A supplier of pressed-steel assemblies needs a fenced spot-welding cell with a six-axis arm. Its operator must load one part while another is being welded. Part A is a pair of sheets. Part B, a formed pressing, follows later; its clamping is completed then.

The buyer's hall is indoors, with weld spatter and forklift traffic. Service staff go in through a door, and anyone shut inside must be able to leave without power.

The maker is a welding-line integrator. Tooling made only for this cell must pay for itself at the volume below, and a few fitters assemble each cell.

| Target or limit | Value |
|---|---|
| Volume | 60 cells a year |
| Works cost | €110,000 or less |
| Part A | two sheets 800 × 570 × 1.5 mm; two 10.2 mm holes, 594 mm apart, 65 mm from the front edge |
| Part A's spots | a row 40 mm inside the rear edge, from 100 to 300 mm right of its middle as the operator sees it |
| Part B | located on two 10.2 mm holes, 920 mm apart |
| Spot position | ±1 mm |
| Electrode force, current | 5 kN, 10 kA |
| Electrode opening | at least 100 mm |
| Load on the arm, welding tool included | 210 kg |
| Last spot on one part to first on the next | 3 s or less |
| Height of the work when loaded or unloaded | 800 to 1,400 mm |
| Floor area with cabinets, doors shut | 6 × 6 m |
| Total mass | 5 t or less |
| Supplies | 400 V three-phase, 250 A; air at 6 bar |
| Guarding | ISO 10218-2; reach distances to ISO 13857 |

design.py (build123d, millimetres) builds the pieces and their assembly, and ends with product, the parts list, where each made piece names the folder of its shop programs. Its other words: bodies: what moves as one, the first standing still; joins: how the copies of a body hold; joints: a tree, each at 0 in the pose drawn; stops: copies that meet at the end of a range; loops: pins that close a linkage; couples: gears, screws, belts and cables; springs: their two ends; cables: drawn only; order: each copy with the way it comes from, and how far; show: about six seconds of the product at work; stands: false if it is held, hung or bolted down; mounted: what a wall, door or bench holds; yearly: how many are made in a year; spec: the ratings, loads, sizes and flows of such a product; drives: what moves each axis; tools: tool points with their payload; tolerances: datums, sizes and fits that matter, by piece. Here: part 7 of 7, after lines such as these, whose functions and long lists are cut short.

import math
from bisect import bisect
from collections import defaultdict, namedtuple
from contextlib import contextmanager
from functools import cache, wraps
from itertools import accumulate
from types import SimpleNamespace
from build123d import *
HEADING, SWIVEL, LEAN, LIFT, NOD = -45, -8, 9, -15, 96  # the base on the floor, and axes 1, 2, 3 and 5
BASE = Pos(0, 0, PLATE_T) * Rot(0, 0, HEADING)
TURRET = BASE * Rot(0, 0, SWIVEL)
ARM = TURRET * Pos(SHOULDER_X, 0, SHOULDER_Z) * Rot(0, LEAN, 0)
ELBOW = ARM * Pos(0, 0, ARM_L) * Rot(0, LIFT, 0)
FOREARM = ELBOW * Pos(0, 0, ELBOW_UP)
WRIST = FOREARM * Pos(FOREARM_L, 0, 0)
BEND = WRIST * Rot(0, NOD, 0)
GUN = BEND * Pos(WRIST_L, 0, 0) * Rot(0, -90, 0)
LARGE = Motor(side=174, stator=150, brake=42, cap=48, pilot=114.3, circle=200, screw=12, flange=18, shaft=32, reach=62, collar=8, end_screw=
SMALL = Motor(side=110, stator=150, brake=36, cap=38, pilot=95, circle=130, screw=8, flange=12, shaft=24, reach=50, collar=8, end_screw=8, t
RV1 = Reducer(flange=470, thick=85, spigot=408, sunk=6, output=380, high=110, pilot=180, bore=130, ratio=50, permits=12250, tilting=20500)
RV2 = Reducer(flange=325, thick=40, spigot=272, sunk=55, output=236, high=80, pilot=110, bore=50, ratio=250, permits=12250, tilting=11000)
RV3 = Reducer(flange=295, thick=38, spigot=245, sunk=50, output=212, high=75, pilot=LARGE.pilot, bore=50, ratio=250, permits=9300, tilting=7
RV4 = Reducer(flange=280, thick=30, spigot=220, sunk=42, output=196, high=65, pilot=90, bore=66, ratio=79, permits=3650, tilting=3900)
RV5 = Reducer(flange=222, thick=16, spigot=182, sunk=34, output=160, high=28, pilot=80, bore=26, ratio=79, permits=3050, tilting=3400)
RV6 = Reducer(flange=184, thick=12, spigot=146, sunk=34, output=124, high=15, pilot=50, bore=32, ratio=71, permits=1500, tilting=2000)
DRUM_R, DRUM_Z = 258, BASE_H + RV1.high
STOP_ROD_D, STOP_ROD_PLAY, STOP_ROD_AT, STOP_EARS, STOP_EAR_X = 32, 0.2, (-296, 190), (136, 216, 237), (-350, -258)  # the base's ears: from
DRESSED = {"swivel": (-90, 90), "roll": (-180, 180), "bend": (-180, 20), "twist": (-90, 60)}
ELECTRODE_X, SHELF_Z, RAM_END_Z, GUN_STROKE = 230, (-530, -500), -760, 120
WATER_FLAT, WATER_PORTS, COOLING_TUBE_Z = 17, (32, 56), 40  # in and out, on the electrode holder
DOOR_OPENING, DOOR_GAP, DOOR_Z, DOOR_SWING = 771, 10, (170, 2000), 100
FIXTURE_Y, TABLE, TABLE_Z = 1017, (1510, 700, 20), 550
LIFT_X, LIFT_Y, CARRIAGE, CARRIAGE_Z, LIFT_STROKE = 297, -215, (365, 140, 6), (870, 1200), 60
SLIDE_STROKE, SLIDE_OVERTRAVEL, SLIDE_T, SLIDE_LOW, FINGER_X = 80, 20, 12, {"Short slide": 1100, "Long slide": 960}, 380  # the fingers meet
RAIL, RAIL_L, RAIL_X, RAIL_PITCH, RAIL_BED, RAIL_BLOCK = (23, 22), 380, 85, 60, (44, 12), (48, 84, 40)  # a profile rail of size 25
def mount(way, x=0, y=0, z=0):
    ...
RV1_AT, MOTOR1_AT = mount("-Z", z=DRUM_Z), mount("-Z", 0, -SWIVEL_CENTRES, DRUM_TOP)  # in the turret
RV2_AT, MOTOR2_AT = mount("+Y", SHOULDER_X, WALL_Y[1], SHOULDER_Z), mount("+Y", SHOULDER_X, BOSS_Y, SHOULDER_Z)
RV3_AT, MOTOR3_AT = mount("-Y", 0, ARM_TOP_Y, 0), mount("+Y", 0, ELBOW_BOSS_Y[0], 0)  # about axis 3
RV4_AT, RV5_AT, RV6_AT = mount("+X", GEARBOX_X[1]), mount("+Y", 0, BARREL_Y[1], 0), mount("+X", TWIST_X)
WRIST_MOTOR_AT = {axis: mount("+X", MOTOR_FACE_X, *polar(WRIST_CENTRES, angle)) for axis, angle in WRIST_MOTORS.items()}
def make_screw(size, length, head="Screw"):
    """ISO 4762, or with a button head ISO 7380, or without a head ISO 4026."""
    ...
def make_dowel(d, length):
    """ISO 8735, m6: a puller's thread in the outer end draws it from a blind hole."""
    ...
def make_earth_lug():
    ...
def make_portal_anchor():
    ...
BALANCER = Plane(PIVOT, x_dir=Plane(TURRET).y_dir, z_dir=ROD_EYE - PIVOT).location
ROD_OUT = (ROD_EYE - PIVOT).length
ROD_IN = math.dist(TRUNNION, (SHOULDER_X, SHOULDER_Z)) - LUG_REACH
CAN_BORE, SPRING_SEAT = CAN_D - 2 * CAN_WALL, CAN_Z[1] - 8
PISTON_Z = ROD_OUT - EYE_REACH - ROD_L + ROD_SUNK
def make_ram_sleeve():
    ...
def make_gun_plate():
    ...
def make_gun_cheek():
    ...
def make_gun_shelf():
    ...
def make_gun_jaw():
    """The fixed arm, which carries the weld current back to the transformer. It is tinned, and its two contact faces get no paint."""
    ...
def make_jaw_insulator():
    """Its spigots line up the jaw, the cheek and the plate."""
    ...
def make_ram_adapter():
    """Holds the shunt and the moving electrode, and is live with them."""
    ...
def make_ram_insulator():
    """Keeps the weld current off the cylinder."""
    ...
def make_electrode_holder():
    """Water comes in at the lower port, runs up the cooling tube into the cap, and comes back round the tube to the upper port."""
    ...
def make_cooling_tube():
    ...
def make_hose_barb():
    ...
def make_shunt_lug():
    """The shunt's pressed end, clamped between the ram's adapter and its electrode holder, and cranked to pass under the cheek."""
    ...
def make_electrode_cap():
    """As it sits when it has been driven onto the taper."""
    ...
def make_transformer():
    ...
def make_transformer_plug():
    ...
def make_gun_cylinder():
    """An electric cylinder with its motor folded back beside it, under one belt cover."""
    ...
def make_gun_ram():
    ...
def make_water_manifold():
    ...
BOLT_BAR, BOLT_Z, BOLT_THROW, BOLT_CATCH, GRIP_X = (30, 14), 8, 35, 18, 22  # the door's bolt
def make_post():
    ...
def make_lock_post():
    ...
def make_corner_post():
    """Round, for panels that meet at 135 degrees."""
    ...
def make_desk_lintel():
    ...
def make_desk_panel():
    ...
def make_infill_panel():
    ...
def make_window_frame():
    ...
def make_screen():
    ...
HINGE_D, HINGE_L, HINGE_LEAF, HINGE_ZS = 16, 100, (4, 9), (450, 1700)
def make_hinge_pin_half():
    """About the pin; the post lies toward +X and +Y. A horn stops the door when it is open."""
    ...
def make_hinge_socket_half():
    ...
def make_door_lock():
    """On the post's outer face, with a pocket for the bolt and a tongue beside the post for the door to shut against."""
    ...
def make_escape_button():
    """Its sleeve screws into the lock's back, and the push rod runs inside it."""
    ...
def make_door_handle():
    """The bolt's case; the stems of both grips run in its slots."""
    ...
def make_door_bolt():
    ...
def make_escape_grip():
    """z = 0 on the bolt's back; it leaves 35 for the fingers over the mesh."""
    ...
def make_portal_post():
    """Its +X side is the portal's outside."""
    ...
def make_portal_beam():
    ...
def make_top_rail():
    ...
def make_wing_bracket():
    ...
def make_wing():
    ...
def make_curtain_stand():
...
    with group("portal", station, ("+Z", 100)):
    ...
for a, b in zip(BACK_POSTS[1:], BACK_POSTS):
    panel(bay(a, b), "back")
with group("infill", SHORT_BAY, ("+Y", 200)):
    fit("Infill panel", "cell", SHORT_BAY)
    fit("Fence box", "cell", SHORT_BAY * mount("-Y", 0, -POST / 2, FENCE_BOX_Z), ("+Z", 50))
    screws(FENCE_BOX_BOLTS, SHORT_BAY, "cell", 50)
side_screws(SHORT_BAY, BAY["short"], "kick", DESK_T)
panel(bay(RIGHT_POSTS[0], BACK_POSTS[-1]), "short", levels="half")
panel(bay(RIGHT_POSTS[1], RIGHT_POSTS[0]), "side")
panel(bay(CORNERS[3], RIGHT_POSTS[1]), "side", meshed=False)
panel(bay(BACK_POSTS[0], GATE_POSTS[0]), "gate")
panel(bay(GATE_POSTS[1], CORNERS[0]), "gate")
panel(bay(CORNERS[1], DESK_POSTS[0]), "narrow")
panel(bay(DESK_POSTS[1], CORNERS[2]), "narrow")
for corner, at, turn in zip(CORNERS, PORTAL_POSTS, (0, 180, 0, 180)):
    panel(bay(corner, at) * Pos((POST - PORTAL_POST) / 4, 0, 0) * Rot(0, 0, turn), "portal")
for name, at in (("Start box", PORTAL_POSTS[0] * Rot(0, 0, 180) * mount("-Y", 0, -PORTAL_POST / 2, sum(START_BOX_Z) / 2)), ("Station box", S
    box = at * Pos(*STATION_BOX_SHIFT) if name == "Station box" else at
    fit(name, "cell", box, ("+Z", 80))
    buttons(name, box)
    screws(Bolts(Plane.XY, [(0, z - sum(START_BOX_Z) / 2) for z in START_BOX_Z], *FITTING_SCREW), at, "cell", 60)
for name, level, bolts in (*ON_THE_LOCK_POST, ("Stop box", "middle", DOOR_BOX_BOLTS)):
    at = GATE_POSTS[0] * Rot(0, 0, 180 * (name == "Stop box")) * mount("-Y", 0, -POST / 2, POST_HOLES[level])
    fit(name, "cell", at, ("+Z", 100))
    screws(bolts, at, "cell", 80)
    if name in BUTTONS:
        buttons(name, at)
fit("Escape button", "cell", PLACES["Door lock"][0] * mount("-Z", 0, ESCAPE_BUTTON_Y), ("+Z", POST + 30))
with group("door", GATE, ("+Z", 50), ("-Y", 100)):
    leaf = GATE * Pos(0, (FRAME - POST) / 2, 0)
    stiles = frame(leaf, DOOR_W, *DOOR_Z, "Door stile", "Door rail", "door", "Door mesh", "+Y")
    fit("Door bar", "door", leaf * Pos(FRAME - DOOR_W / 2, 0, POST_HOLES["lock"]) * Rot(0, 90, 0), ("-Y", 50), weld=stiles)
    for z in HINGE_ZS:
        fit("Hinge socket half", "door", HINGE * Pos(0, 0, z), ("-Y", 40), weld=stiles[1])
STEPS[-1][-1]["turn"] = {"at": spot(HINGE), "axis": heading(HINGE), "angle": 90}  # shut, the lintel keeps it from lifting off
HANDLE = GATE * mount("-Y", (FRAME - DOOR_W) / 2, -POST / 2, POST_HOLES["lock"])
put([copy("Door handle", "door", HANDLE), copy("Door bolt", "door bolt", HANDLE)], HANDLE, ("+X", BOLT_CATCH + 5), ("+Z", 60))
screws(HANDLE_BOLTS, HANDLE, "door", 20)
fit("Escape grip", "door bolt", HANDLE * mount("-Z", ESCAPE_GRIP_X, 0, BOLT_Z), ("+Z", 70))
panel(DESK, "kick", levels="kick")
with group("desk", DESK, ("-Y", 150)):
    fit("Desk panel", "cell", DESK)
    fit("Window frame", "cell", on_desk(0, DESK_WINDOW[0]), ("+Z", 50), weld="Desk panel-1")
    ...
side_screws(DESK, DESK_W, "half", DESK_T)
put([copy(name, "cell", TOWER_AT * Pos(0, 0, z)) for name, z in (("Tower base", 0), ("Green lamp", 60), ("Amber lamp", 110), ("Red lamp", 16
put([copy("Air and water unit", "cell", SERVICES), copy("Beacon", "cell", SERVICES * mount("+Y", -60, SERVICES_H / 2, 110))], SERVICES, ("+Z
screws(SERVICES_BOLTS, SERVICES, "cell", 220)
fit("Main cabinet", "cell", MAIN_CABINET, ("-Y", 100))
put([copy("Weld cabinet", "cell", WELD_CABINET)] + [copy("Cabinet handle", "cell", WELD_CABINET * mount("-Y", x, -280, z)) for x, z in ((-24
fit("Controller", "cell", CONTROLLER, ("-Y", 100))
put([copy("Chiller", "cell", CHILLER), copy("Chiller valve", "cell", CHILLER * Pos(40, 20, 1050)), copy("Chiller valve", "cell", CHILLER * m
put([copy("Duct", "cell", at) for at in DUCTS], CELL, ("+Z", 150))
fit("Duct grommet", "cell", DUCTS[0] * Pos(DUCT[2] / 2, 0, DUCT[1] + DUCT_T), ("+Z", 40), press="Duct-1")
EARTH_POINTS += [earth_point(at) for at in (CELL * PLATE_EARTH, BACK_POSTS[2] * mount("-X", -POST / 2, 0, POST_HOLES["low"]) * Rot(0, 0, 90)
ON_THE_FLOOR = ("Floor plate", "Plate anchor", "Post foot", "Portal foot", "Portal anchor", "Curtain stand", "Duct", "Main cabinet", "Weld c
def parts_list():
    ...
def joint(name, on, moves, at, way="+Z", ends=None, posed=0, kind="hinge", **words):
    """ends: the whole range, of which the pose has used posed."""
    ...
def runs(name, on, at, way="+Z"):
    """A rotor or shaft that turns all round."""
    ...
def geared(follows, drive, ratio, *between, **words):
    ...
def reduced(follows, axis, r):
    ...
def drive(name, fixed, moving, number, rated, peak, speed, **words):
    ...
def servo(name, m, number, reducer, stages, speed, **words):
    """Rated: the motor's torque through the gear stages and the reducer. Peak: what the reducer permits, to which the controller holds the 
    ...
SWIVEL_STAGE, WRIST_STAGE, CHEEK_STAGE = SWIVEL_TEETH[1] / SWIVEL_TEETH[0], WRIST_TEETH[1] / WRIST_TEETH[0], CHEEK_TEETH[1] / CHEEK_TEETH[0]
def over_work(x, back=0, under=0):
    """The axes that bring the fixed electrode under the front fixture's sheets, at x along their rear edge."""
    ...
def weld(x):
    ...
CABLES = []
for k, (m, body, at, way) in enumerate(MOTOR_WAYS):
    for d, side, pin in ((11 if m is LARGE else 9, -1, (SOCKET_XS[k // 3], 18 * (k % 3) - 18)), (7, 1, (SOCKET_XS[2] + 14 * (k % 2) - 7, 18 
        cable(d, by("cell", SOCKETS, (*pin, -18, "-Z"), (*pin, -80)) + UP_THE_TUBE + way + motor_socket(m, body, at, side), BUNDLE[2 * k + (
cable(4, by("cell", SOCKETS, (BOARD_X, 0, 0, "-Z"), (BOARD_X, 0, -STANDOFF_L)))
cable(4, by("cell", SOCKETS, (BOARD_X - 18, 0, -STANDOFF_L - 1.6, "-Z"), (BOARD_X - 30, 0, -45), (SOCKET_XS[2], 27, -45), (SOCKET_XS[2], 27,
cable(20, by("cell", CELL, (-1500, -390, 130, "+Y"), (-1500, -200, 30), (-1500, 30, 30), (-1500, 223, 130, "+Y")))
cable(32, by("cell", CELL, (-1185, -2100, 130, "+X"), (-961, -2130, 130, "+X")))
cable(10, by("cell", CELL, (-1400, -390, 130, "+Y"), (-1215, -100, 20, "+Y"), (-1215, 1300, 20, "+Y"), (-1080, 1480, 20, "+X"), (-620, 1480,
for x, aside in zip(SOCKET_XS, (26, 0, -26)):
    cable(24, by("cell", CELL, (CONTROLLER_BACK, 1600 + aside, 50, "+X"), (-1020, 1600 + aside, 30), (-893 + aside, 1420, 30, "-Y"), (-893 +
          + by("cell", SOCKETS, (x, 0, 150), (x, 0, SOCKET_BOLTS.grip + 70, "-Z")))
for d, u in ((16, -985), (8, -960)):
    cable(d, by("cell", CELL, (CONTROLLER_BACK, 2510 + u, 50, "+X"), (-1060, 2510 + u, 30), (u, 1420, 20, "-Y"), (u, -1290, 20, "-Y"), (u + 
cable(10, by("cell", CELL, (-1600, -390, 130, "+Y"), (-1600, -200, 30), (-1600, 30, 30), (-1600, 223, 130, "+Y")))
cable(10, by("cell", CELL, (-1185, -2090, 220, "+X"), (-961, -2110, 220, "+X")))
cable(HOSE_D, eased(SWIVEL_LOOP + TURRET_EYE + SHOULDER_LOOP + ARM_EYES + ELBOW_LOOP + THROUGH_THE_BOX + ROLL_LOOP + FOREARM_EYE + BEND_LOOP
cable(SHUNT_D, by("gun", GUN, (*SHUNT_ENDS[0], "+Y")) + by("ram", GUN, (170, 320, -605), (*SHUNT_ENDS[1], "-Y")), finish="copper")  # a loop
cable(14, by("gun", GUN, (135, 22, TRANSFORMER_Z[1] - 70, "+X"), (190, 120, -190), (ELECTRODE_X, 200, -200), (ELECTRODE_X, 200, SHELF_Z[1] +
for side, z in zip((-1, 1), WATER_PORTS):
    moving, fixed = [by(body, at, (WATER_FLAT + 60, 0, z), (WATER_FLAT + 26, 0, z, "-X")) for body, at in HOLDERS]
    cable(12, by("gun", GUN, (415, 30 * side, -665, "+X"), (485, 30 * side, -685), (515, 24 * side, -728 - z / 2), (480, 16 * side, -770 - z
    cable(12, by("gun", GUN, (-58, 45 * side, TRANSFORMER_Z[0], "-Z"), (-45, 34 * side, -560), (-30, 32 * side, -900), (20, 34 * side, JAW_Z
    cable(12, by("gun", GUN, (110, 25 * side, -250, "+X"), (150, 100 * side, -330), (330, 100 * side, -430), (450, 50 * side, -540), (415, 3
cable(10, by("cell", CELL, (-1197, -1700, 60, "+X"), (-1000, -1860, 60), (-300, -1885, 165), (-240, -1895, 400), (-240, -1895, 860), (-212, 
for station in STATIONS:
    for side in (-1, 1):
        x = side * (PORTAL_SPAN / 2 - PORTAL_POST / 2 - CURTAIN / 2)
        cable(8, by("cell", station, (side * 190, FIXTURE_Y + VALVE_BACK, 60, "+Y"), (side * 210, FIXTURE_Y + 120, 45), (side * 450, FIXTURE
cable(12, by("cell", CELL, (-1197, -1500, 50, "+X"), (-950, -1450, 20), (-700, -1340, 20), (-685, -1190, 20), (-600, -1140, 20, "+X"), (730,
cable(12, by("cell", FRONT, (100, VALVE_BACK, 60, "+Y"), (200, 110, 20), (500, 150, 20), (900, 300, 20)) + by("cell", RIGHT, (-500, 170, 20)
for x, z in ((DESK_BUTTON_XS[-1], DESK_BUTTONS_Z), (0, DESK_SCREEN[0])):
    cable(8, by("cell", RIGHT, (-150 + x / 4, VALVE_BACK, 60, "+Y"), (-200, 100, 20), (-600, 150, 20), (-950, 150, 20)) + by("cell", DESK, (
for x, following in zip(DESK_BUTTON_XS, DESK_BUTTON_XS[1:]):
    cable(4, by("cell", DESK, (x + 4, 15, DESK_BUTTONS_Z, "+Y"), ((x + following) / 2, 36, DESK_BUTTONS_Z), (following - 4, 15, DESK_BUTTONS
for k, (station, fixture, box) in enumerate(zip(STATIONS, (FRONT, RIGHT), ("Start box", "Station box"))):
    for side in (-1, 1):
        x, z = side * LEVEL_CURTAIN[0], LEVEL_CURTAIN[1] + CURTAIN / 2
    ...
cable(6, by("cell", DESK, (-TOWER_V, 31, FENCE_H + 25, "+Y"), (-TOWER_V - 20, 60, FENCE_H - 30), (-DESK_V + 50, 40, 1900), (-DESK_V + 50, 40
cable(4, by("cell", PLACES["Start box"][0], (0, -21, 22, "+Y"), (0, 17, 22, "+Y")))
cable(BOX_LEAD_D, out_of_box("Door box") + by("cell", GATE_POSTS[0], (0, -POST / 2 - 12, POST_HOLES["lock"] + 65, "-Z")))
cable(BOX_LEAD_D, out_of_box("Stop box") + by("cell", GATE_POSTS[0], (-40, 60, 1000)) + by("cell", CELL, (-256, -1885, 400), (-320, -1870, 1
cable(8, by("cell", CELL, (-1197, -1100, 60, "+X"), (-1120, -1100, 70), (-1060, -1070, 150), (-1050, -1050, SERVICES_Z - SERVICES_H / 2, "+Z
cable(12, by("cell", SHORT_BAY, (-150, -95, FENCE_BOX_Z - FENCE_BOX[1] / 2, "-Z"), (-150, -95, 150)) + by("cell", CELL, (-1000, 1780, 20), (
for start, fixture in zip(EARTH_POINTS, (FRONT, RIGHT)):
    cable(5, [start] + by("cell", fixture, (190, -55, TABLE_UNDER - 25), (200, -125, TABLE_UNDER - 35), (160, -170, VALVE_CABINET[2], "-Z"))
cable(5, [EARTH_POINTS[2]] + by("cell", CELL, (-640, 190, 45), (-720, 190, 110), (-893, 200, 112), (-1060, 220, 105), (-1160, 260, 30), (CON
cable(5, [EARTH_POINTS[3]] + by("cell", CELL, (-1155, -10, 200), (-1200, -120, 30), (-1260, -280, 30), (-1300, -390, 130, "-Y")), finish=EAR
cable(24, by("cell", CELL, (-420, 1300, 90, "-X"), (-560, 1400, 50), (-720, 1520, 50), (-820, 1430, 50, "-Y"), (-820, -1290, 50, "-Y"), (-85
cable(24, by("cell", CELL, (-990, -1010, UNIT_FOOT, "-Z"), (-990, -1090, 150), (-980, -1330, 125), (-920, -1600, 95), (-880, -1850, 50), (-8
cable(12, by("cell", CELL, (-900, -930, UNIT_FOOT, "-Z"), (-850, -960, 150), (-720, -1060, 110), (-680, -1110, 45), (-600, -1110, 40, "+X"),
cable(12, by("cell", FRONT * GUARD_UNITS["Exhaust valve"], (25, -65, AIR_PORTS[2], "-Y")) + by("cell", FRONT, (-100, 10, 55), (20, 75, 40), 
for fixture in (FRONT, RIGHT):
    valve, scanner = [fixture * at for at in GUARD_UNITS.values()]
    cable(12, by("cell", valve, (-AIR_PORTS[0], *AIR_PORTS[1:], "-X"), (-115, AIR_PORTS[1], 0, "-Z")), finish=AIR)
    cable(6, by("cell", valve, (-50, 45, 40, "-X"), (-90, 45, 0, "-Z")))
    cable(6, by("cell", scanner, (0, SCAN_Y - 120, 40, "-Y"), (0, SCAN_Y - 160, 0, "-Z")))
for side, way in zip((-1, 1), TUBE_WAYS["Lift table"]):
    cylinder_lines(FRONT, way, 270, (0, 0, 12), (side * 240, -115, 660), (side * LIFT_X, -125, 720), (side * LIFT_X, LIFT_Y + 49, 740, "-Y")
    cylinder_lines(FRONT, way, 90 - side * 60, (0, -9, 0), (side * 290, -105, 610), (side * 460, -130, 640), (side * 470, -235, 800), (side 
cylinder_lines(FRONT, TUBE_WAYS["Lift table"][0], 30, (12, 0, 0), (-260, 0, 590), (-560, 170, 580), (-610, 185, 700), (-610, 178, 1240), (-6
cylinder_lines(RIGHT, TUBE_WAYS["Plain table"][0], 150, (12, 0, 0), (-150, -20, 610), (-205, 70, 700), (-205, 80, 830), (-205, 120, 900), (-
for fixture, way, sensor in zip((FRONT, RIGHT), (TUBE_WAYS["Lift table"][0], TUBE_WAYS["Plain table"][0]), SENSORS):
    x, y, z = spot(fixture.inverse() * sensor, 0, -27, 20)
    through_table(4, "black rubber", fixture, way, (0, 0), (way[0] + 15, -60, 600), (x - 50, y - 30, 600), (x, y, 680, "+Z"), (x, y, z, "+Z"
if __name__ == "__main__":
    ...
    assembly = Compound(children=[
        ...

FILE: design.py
        *[at * make_screw(10, 90) for at in PLACES["Screw M10x90"]],  # Screw M10x90
        *[at * make_gun_plate() for at in PLACES["Gun plate"]],  # Gun plate
        *[at * make_gun_cheek() for at in PLACES["Gun cheek"]],  # Gun cheek
        *[at * make_jaw_insulator() for at in PLACES["Jaw insulator"]],  # Jaw insulator
        *[at * make_transformer() for at in PLACES["Transformer"]],  # Transformer
        *[at * make_transformer_plug() for at in PLACES["Transformer plug"]],  # Transformer plug
        *[at * make_gun_jaw() for at in PLACES["Gun jaw"]],  # Gun jaw
        *[at * make_screw(10, 55) for at in PLACES["Screw M10x55"]],  # Screw M10x55
        *[at * make_gun_shelf() for at in PLACES["Gun shelf"]],  # Gun shelf
        *[at * make_water_manifold() for at in PLACES["Water manifold"]],  # Water manifold
        *[at * make_dowel(8, 24) for at in PLACES["Dowel 8x24"]],  # Dowel 8x24
        *[at * make_tie_washer() for at in PLACES["Tie washer"]],  # Tie washer
        *[at * make_screw(12, 220) for at in PLACES["Screw M12x220"]],  # Screw M12x220
        *[at * make_thin_tie_nut() for at in PLACES["Thin tie nut"]],  # Thin tie nut
        *[at * make_tie_nut() for at in PLACES["Tie nut"]],  # Tie nut
        *[at * make_gun_cylinder() for at in PLACES["Gun cylinder"]],  # Gun cylinder
        *[at * make_gun_ram() for at in PLACES["Gun ram"]],  # Gun ram
        *[at * make_screw(8, 45) for at in PLACES["Screw M8x45"]],  # Screw M8x45
        *[at * make_electrode_holder() for at in PLACES["Electrode holder"]],  # Electrode holder
        *[at * make_cooling_tube() for at in PLACES["Cooling tube"]],  # Cooling tube
        *[at * make_electrode_cap() for at in PLACES["Electrode cap"]],  # Electrode cap
        *[at * make_barb_seal() for at in PLACES["Barb seal"]],  # Barb seal
        *[at * make_hose_barb() for at in PLACES["Hose barb"]],  # Hose barb
        *[at * make_shunt_lug() for at in PLACES["Shunt lug"]],  # Shunt lug
        *[at * make_ram_adapter() for at in PLACES["Ram adapter"]],  # Ram adapter
        *[at * make_screw(10, 30) for at in PLACES["Screw M10x30"]],  # Screw M10x30
        *[at * make_ram_insulator() for at in PLACES["Ram insulator"]],  # Ram insulator
        *[at * make_ram_sleeve() for at in PLACES["Ram sleeve"]],  # Ram sleeve
        *[at * make_small_washer() for at in PLACES["Small washer"]],  # Small washer
        *[at * make_screw(6, 35) for at in PLACES["Screw M6x35"]],  # Screw M6x35
        *[at * make_lift_table() for at in PLACES["Lift table"]],  # Lift table
        *[at * make_table_leg() for at in PLACES["Table leg"]],  # Table leg
        *[at * make_post_foot() for at in PLACES["Post foot"]],  # Post foot
        *[at * make_table_runner() for at in PLACES["Table runner"]],  # Table runner
        *[at * make_riser() for at in PLACES["Riser"]],  # Riser
        *[at * make_slide_tower() for at in PLACES["Slide tower"]],  # Slide tower
        *[at * make_tower_top() for at in PLACES["Tower top"]],  # Tower top
        *[at * make_slide_rail() for at in PLACES["Slide rail"]],  # Slide rail
        *[at * make_clamp_column() for at in PLACES["Clamp column"]],  # Clamp column
        *[at * make_clamp_seat() for at in PLACES["Clamp seat"]],  # Clamp seat
        *[at * make_rest_post() for at in PLACES["Rest post"]],  # Rest post
        *[at * make_post_cap() for at in PLACES["Post cap"]],  # Post cap
        *[at * make_centre_post() for at in PLACES["Centre post"]],  # Centre post
        *[at * make_centre_plate() for at in PLACES["Centre plate"]],  # Centre plate
        *[at * make_centre_block() for at in PLACES["Centre block"]],  # Centre block
        *[at * make_lift_cylinder() for at in PLACES["Lift cylinder"]],  # Lift cylinder
        *[at * make_lift_rods() for at in PLACES["Lift rods"]],  # Lift rods
        *[at * make_carriage() for at in PLACES["Carriage"]],  # Carriage
        *[at * make_locating_pin() for at in PLACES["Locating pin"]],  # Locating pin
        *[at * make_work_sheet() for at in PLACES["Work sheet"]],  # Work sheet
        *[at * make_guide_rail() for at in PLACES["Guide rail"]],  # Guide rail
        *[at * make_screw(6, 20) for at in PLACES["Screw M6x20"]],  # Screw M6x20
        *[at * make_guide_block() for at in PLACES["Guide block"]],  # Guide block
        *[at * make_pin_unit() for at in PLACES["Pin unit"]],  # Pin unit
        *[at * make_pin_unit_rod() for at in PLACES["Pin unit rod"]],  # Pin unit rod
        *[at * make_short_slide() for at in PLACES["Short slide"]],  # Short slide
        *[at * make_yoke_plate() for at in PLACES["Yoke plate"]],  # Yoke plate
        *[at * make_screw(8, 40) for at in PLACES["Screw M8x40"]],  # Screw M8x40
        *[at * make_long_slide() for at in PLACES["Long slide"]],  # Long slide
        *[at * make_table_grommet() for at in PLACES["Table grommet"]],  # Table grommet
        *[at * make_earth_lug() for at in PLACES["Earth lug"]],  # Earth lug
        *[at * make_screw(6, 10) for at in PLACES["Screw M6x10"]],  # Screw M6x10
        *[at * make_button_box() for at in PLACES["Button box"]],  # Button box
        *[at * make_green_button() for at in PLACES["Green button"]],  # Green button
        *[at * make_red_button() for at in PLACES["Red button"]],  # Red button
        *[at * make_stop_button() for at in PLACES["Stop button"]],  # Stop button
        *[at * make_valve_cabinet() for at in PLACES["Valve cabinet"]],  # Valve cabinet
        *[at * make_exhaust_valve() for at in PLACES["Exhaust valve"]],  # Exhaust valve
        *[at * make_floor_scanner() for at in PLACES["Floor scanner"]],  # Floor scanner
        *[at * make_power_clamp() for at in PLACES["Power clamp"]],  # Power clamp
        *[at * make_power_clamp_arm() for at in PLACES["Power clamp arm"]],  # Power clamp arm
        *[at * make_part_sensor() for at in PLACES["Part sensor"]],  # Part sensor
        *[at * make_plain_table() for at in PLACES["Plain table"]],  # Plain table
        *[at * make_cradle() for at in PLACES["Cradle"]],  # Cradle
        *[at * make_cradle_strip() for at in PLACES["Cradle strip"]],  # Cradle strip
        *[at * make_beam_stand() for at in PLACES["Beam stand"]],  # Beam stand
        *[at * make_fixture_beam() for at in PLACES["Fixture beam"]],  # Fixture beam
        *[at * make_horn() for at in PLACES["Horn"]],  # Horn
        *[at * make_fork() for at in PLACES["Fork"]],  # Fork
        *[at * make_short_rest_post() for at in PLACES["Short rest post"]],  # Short rest post
        *[at * make_post() for at in PLACES["Post"]],  # Post
        *[at * make_corner_post() for at in PLACES["Corner post"]],  # Corner post
        *[at * make_corner_cap() for at in PLACES["Corner cap"]],  # Corner cap
        *[at * make_door_lintel() for at in PLACES["Door lintel"]],  # Door lintel
        *[at * make_lock_post() for at in PLACES["Lock post"]],  # Lock post
        *[at * make_hinge_pin_half() for at in PLACES["Hinge pin half"]],  # Hinge pin half
        *[at * make_desk_lintel() for at in PLACES["Desk lintel"]],  # Desk lintel
        *[at * make_portal_beam() for at in PLACES["Portal beam"]],  # Portal beam
        *[at * make_portal_post() for at in PLACES["Portal post"]],  # Portal post
        *[at * make_portal_foot() for at in PLACES["Portal foot"]],  # Portal foot
        *[at * make_portal_anchor() for at in PLACES["Portal anchor"]],  # Portal anchor
        *[at * make_screw(10, 12, "Button screw") for at in PLACES["Button screw M10x12"]],  # Button screw M10x12
        *[at * make_top_rail() for at in PLACES["Top rail"]],  # Top rail
        *[at * make_wing_bracket() for at in PLACES["Wing bracket"]],  # Wing bracket
        *[at * make_screw(6, 55) for at in PLACES["Screw M6x55"]],  # Screw M6x55
        *[at * make_wing() for at in PLACES["Wing"]],  # Wing
        *[at * make_light_curtain() for at in PLACES["Light curtain"]],  # Light curtain
        *[at * make_curtain_stand() for at in PLACES["Curtain stand"]],  # Curtain stand
        *[at * make_level_curtain() for at in PLACES["Level curtain"]],  # Level curtain
        *[at * make_curtain_trunk() for at in PLACES["Curtain trunk"]],  # Curtain trunk
        *[at * make_screw(4, 12) for at in PLACES["Screw M4x12"]],  # Screw M4x12
        *[at * make_screw(4, 8) for at in PLACES["Screw M4x8"]],  # Screw M4x8
        *[at * make_stile() for at in PLACES["Stile"]],  # Stile
        *[at * make_back_rail() for at in PLACES["Back rail"]],  # Back rail
        *[at * make_back_mesh() for at in PLACES["Back mesh"]],  # Back mesh
        *[at * make_infill_panel() for at in PLACES["Infill panel"]],  # Infill panel
        *[at * make_fence_box() for at in PLACES["Fence box"]],  # Fence box
        *[at * make_screw(6, 12) for at in PLACES["Screw M6x12"]],  # Screw M6x12
        *[at * make_half_stile() for at in PLACES["Half stile"]],  # Half stile
        *[at * make_short_rail() for at in PLACES["Short rail"]],  # Short rail
        *[at * make_short_mesh() for at in PLACES["Short mesh"]],  # Short mesh
        *[at * make_side_rail() for at in PLACES["Side rail"]],  # Side rail
        *[at * make_side_mesh() for at in PLACES["Side mesh"]],  # Side mesh
        *[at * make_pane_stile() for at in PLACES["Pane stile"]],  # Pane stile
        *[at * make_side_pane() for at in PLACES["Side pane"]],  # Side pane
        *[at * make_screw(6, 45, "Button screw") for at in PLACES["Button screw M6x45"]],  # Button screw M6x45
        *[at * make_pane_washer() for at in PLACES["Pane washer"]],  # Pane washer
        *[at * make_pane_nut() for at in PLACES["Pane nut"]],  # Pane nut
        *[at * make_gate_rail() for at in PLACES["Gate rail"]],  # Gate rail
        *[at * make_gate_mesh() for at in PLACES["Gate mesh"]],  # Gate mesh
        *[at * make_narrow_rail() for at in PLACES["Narrow rail"]],  # Narrow rail
        *[at * make_narrow_mesh() for at in PLACES["Narrow mesh"]],  # Narrow mesh
        *[at * make_portal_rail() for at in PLACES["Portal rail"]],  # Portal rail
        *[at * make_portal_mesh() for at in PLACES["Portal mesh"]],  # Portal mesh
        *[at * make_start_box() for at in PLACES["Start box"]],  # Start box
        *[at * make_start_button() for at in PLACES["Start button"]],  # Start button
        *[at * make_station_box() for at in PLACES["Station box"]],  # Station box
        *[at * make_door_lock() for at in PLACES["Door lock"]],  # Door lock
        *[at * make_door_box() for at in PLACES["Door box"]],  # Door box
        *[at * make_push_button() for at in PLACES["Push button"]],  # Push button
        *[at * make_stop_box() for at in PLACES["Stop box"]],  # Stop box
        *[at * make_escape_button() for at in PLACES["Escape button"]],  # Escape button
        *[at * make_door_stile() for at in PLACES["Door stile"]],  # Door stile
        *[at * make_door_rail() for at in PLACES["Door rail"]],  # Door rail
        *[at * make_door_mesh() for at in PLACES["Door mesh"]],  # Door mesh
        *[at * make_door_bar() for at in PLACES["Door bar"]],  # Door bar
        *[at * make_hinge_socket_half() for at in PLACES["Hinge socket half"]],  # Hinge socket half
        *[at * make_door_handle() for at in PLACES["Door handle"]],  # Door handle
        *[at * make_door_bolt() for at in PLACES["Door bolt"]],  # Door bolt
        *[at * make_escape_grip() for at in PLACES["Escape grip"]],  # Escape grip
        *[at * make_kick_stile() for at in PLACES["Kick stile"]],  # Kick stile
        *[at * make_kick_rail() for at in PLACES["Kick rail"]],  # Kick rail
        *[at * make_kick_mesh() for at in PLACES["Kick mesh"]],  # Kick mesh
        *[at * make_desk_panel() for at in PLACES["Desk panel"]],  # Desk panel
        *[at * make_window_frame() for at in PLACES["Window frame"]],  # Window frame
        *[at * make_window_mesh() for at in PLACES["Window mesh"]],  # Window mesh
        *[at * make_screen() for at in PLACES["Screen"]],  # Screen
        *[at * make_desk_plate() for at in PLACES["Desk plate"]],  # Desk plate
        *[at * make_button_nut() for at in PLACES["Button nut"]],  # Button nut
        *[at * make_tower_base() for at in PLACES["Tower base"]],  # Tower base
        *[at * make_green_lamp() for at in PLACES["Green lamp"]],  # Green lamp
        *[at * make_amber_lamp() for at in PLACES["Amber lamp"]],  # Amber lamp
        *[at * make_red_lamp() for at in PLACES["Red lamp"]],  # Red lamp
        *[at * make_tower_cap() for at in PLACES["Tower cap"]],  # Tower cap
        *[at * make_air_and_water_unit() for at in PLACES["Air and water unit"]],  # Air and water unit

        *[at * make_beacon() for at in PLACES["Beacon"]],  # Beacon
        *[at * make_main_cabinet() for at in PLACES["Main cabinet"]],  # Main cabinet
        *[at * make_weld_cabinet() for at in PLACES["Weld cabinet"]],  # Weld cabinet
        *[at * make_cabinet_handle() for at in PLACES["Cabinet handle"]],  # Cabinet handle
        *[at * make_controller() for at in PLACES["Controller"]],  # Controller
        *[at * make_chiller() for at in PLACES["Chiller"]],  # Chiller
        *[at * make_chiller_valve() for at in PLACES["Chiller valve"]],  # Chiller valve
        *[at * make_duct() for at in PLACES["Duct"]],  # Duct
        *[at * make_duct_grommet() for at in PLACES["Duct grommet"]],  # Duct grommet
    ])

product = {
    "name": "Spot-welding cell with a six-axis arm",
    "yearly": 60,
    "pieces": parts_list(),
    "bodies": dict(BODIES),
    "joins": JOINS,
    "joints": [
        joint("swivel", "cell", "turret", TURRET, "+Z", (-180, 180), SWIVEL),
        joint("shoulder", "turret", "lower arm", ARM, "+Y", (-60, 76), LEAN),
        joint("elbow", "lower arm", "elbow housing", ELBOW, "+Y", (-150, 76), LIFT),
        joint("roll", "elbow housing", "forearm", FOREARM, "+X", (-360, 360)),
        joint("bend", "forearm", "bend body", WRIST, "+Y", (-125, 125), NOD),
        joint("twist", "bend body", "gun", BEND, "+X", (-360, 360)),
        joint("gun", "gun", "ram", GUN * Pos(ELECTRODE_X, 0, SHELF_Z[0]), "-Z", (0, GUN_STROKE), kind="slide"),
        runs("swivel input", "turret", TURRET * Pos(0, 0, DRUM_Z)),
        runs("swivel rotor", "turret", TURRET * MOTOR1_AT, "-Z"),
        runs("shoulder rotor", "turret", TURRET * MOTOR2_AT),
        runs("elbow rotor", "elbow housing", ELBOW * MOTOR3_AT),
        runs("roll input", "elbow housing", ROLL),
        *[runs(f"{name} rotor", "elbow housing", FOREARM * WRIST_MOTOR_AT[axis]) for axis, name in ((4, "roll"), (5, "bend"), (6, "twist"))],
        runs("outer shaft", "forearm", WRIST, "+X"),
        runs("inner shaft", "forearm", WRIST, "+X"),
        runs("bend input", "forearm", WRIST * RV5_AT),
        *[runs(body, "bend body", BEND * mount("-Y", x)) for body, x, _, _ in CROSS_SHAFTS],
        runs("twist input", "bend body", BEND * RV6_AT),
        joint("balancer swing", "turret", "can", BALANCER, "+X"),
        joint("balancer stroke", "can", "rod", BALANCER, "+Z", (ROD_IN, ROD_IN + 192), ROD_OUT, kind="slide"),
        joint("swivel stop", "cell", "swivel stop", BASE * Pos(STOP_ROD_AT[0], 0, STOP_ROD_AT[1]), "+Y", (-STOP_SLIDES, STOP_SLIDES), kind="slide"),  # the turret's dog pushes it along its rod
        joint("door", "cell", "door", HINGE * Pos(0, 0, HINGE_ZS[0]), "+Z", (0, DOOR_SWING), holds_by=["Door bolt-1", "Door lock-1"], after={"door bolt": BOLT_THROW}),
        joint("door bolt", "door", "door bolt", HANDLE * Pos(GRIP_X, 0, BOLT_Z + BOLT_BAR[1] / 2), "+X", (0, BOLT_THROW), kind="slide", holds_by="hand"),  # shot, the guard lock's pin holds it
        *[joint(name, "cell", name, face * Pos(0, BLOCK_Y, RAIL_BED[1] + RAIL[1] / 2), "-Y", (0, SLIDE_STROKE), kind="slide") for name, face in zip(("left slide", "right slide"), TOWER_FACES)],
        joint("lift", "cell", "lift", FRONT * Pos(0, LIFT_Y, TABLE_Z), "+Z", (0, LIFT_STROKE), kind="slide"),
        joint("front clamp", "cell", "front clamp", FRONT_CLAMP * Pos(0, 0, CLAMP_PIVOT), "+Y", (0, FRONT_SHUT)),
        joint("right clamp", "cell", "right clamp", RIGHT_CLAMP * Pos(0, 0, CLAMP_PIVOT), "+Y", (0, RIGHT_SHUT)),
    ],
    "stops": [{"joint": "door", "at": 0, "between": ["Door stile-2", "Door lock-1"]}, {"joint": "door", "at": DOOR_SWING, "between": ["Hinge socket half-1", "Hinge pin half-1"]},
              *[{"joint": "door bolt", "at": at, "between": ["Door bolt-1", "Door handle-1"]} for at in (0, BOLT_THROW)],
              *[{"joint": "swivel stop", "at": side * STOP_SLIDES, "between": [f"Long crush block-{k}", "Base-1"]} for k, side in ((1, -1), (2, 1))]],
    "loops": [{"between": ["rod", "lower arm"], "at": spot(EYE), "axis": heading(EYE, "+X")}],
    "couples": [
        reduced("swivel input", "swivel", RV1),
        geared("swivel rotor", "swivel input", -SWIVEL_STAGE, "Swivel pinion-1", "Swivel gear-1"),
        reduced("shoulder rotor", "shoulder", RV2),
        reduced("elbow rotor", "elbow", RV3),
        reduced("roll input", "roll", RV4),
        reduced("bend input", "bend", RV5),
        reduced("twist input", "twist", RV6),
        # The wrist is coupled: roll also turns both shafts, and bend the first cross shaft, which the controller makes up for. Each couple has its main drive only
        geared("outer shaft", "bend input", 1, "Bend mitre pinion-1", "Bend mitre gear-1"),
        geared("second cross shaft", "twist input", -1, "Twist mitre gear-3", "Twist mitre gear-4"),
        geared("first cross shaft", "second cross shaft", -CHEEK_STAGE, "Cheek wheel-1", "Cheek pinion-1"),
        geared("inner shaft", "first cross shaft", 1, "Twist mitre gear-1", "Twist mitre gear-2"),
        *[geared(f"{name.lower()} rotor", shaft, -WRIST_STAGE, f"{name} pinion-1", f"{name} wheel-1") for name, shaft in (("Roll", "roll input"), ("Bend", "outer shaft"), ("Twist", "inner shaft"))],
    ],
    "springs": [{"copy": name, "from": ["rod", spot(BALANCER, z=PISTON_Z)], "to": ["can", spot(BALANCER, z=SPRING_SEAT)]} for name in ("Outer spring-1", "Inner spring-1")],
    "drives": [
        servo("swivel", LARGE, 1, RV1, [SWIVEL_STAGE], 95),
        servo("shoulder", LARGE, 2, RV2, [], 90),  # the balancer takes 2.2 kN m off it at 30 degrees of lean, 3.5 at 45 and 6.1 at full reach
        servo("elbow", LARGE, 3, RV3, [], 95),
        servo("roll", SMALL, 1, RV4, [WRIST_STAGE], 120),
        servo("bend", SMALL, 2, RV5, [WRIST_STAGE, 1], 120, **{"with": "roll"}),
        servo("twist", SMALL, 3, RV6, [WRIST_STAGE, 1, CHEEK_STAGE, 1], 190, **{"with": "bend"}),  # its motor turns with roll too
        drive("gun", "Gun cylinder", "Gun ram", 1, 5000, 7000, 250, brake=True),
        drive("lift", "Lift cylinder", "Lift rods", 1, 2700, 3000, 200, brake=True),
        *[drive(name, "Pin unit", "Pin unit rod", k, 570, 630, 200, brake=True) for k, name in enumerate(("left slide", "right slide"), 1)],
        drive("front clamp", "Power clamp", "Power clamp arm", 1, 60, 390, 120, brake=True),
        drive("right clamp", "Power clamp", "Power clamp arm", 2, 60, 390, 120, brake=True),
    ],
    "tools": [{"on": "Tool flange-1", "at": spot(GUN), "payload_kg": 210}],  # the gun's 100 kg are part of these
    # Supply: 400 V three-phase, 250 A, to the main cabinet, which feeds through fuses the controller (32 A), the weld cabinet (160 A), the chiller (6 A) and a 24 V 20 A rail.
    # Each 400 V cable has its earth core; floor plate, fence and tables have earth leads of their own.
    # Motors 1 to 3 (15 A, 38 A peak) and 4 to 6 (8 A, 21 A peak): the controller's six-axis amplifier, through one power connector for each three, with a 40 A contact for each phase.
    # Brakes (24 V 1.2 A) and encoders (5 V 2 A rail, serial inputs) 1 to 6: the controller, through the signal connector; the 6 V battery keeps the counts through the battery board and its fuse.
    # Gun's motor (4 A, 10 A peak), brake and encoder: the seventh amplifier, by the servo cable to terminals in the weld cabinet. Transformer and its thermostat: the weld timer (500 V 1000 Hz, 200 A).
    # Both go on through the dress hose, whose cables and water hoses are drawn as one
    # The controller starts the weld timer by the lead beside that servo cable; the terminal cabinet on the fence takes the plug of its teach pendant.
    # The transformer's 12 kA go by the shunt to the moving electrode, and come back by the jaw; both poles are insulated from the cylinder and the gun's frame.
    # Water: chiller, flow switch, weld cabinet, dress hose, transformer, both electrodes, and back. Air: the building's 6 bar, the air unit, each station's exhaust valve, its valve cabinet, the cylinders.
    # Six stop buttons (desk, both portals, both fixtures, inside the door), guard lock, light curtains and floor scanners (24 V 0.3 A): the safety controller's two-channel inputs, by the 24 V leads.
    # Exhaust valves (24 V, 2 x 0.2 A): its two-channel outputs, with their pressure switches read back, by the leads to the valve cabinets. A stop button, the unlocked door, a scanner or a station's broken curtain
    # lets that station's air out, and the springs of the rod locks and brakes hold lift, slides and clamps where they are. Air comes back, softly, only with the curtains clear and the start button pressed.
    # The scanners watch the floor beside and behind both fixtures. Whoever gets past a table stops the whole cell, as a stop button does, until it is reset at the desk.
    # Start boxes, screen, tower, valves, position switches and part sensors: the 24 V rail and the logic controller, through the valve cabinets' terminals.
    # By its leads to them, the main cabinet tells the robot controller that work is clamped, and drops the drives' contactors and the weld timer's enable in two channels.
    # The robot controller's safe limits keep arm and gun inside the fence, within the hose's turns, and out of a station whose curtains are broken.
    "cables": CABLES,
    "order": STEPS[0],
    "show": [
        {"move": {**over_work(300, back=260, under=15), "roll": 20, "front clamp": FRONT_SHUT, "left slide": SLIDE_STROKE, "right slide": SLIDE_STROKE}, "seconds": 1.2},
        {"move": over_work(300, back=160, under=15), "seconds": 0.4},
        *weld(300),
        *weld(120),
        {"move": {**over_work(120, back=260, under=15), "front clamp": 0, "left slide": 0, "right slide": 0}, "seconds": 0.6},
        {"move": {"swivel": 0, "shoulder": 0, "elbow": 0, "bend": 0, "twist": 0, "lift": LIFT_STROKE}, "seconds": 1.2},
    ],
    # Each of these pairs is lined up and screwed together, and its pin holes are then reamed through both pieces, which stay a pair
    "tolerances": {"together": [["Elbow housing", "Motor plate"], ["Bend body", "Side arm"], ["Turret", "Ear plate"], ["Gun adapter", "Gun hanger"], ["Gun hanger", "Gun plate"], ["Gun shelf", "Gun cheek"]]},
    "stands": False,
    "mounted": [f"{name}-{k + 1}" for name in ON_THE_FLOOR for k in range(len(PLACES[name]))],
    "spec": {
        "grams": 4400000,  # the arm weighs 1,240 kg; gun, floor plate, fence, fixtures and cabinets are an estimate
        "volts": 400,
        "flows": [{"of": "water", "bar": 4, "in": spot(at, WATER_FLAT + 24, 0, WATER_PORTS[0]), "out": spot(at, WATER_FLAT + 24, 0, WATER_PORTS[1]), "bore": 4} for _, at in HOLDERS],
    },
}
assert all(low <= step["move"].get(name, 0) <= high for name, (low, high) in DRESSED.items() for step in product["show"])
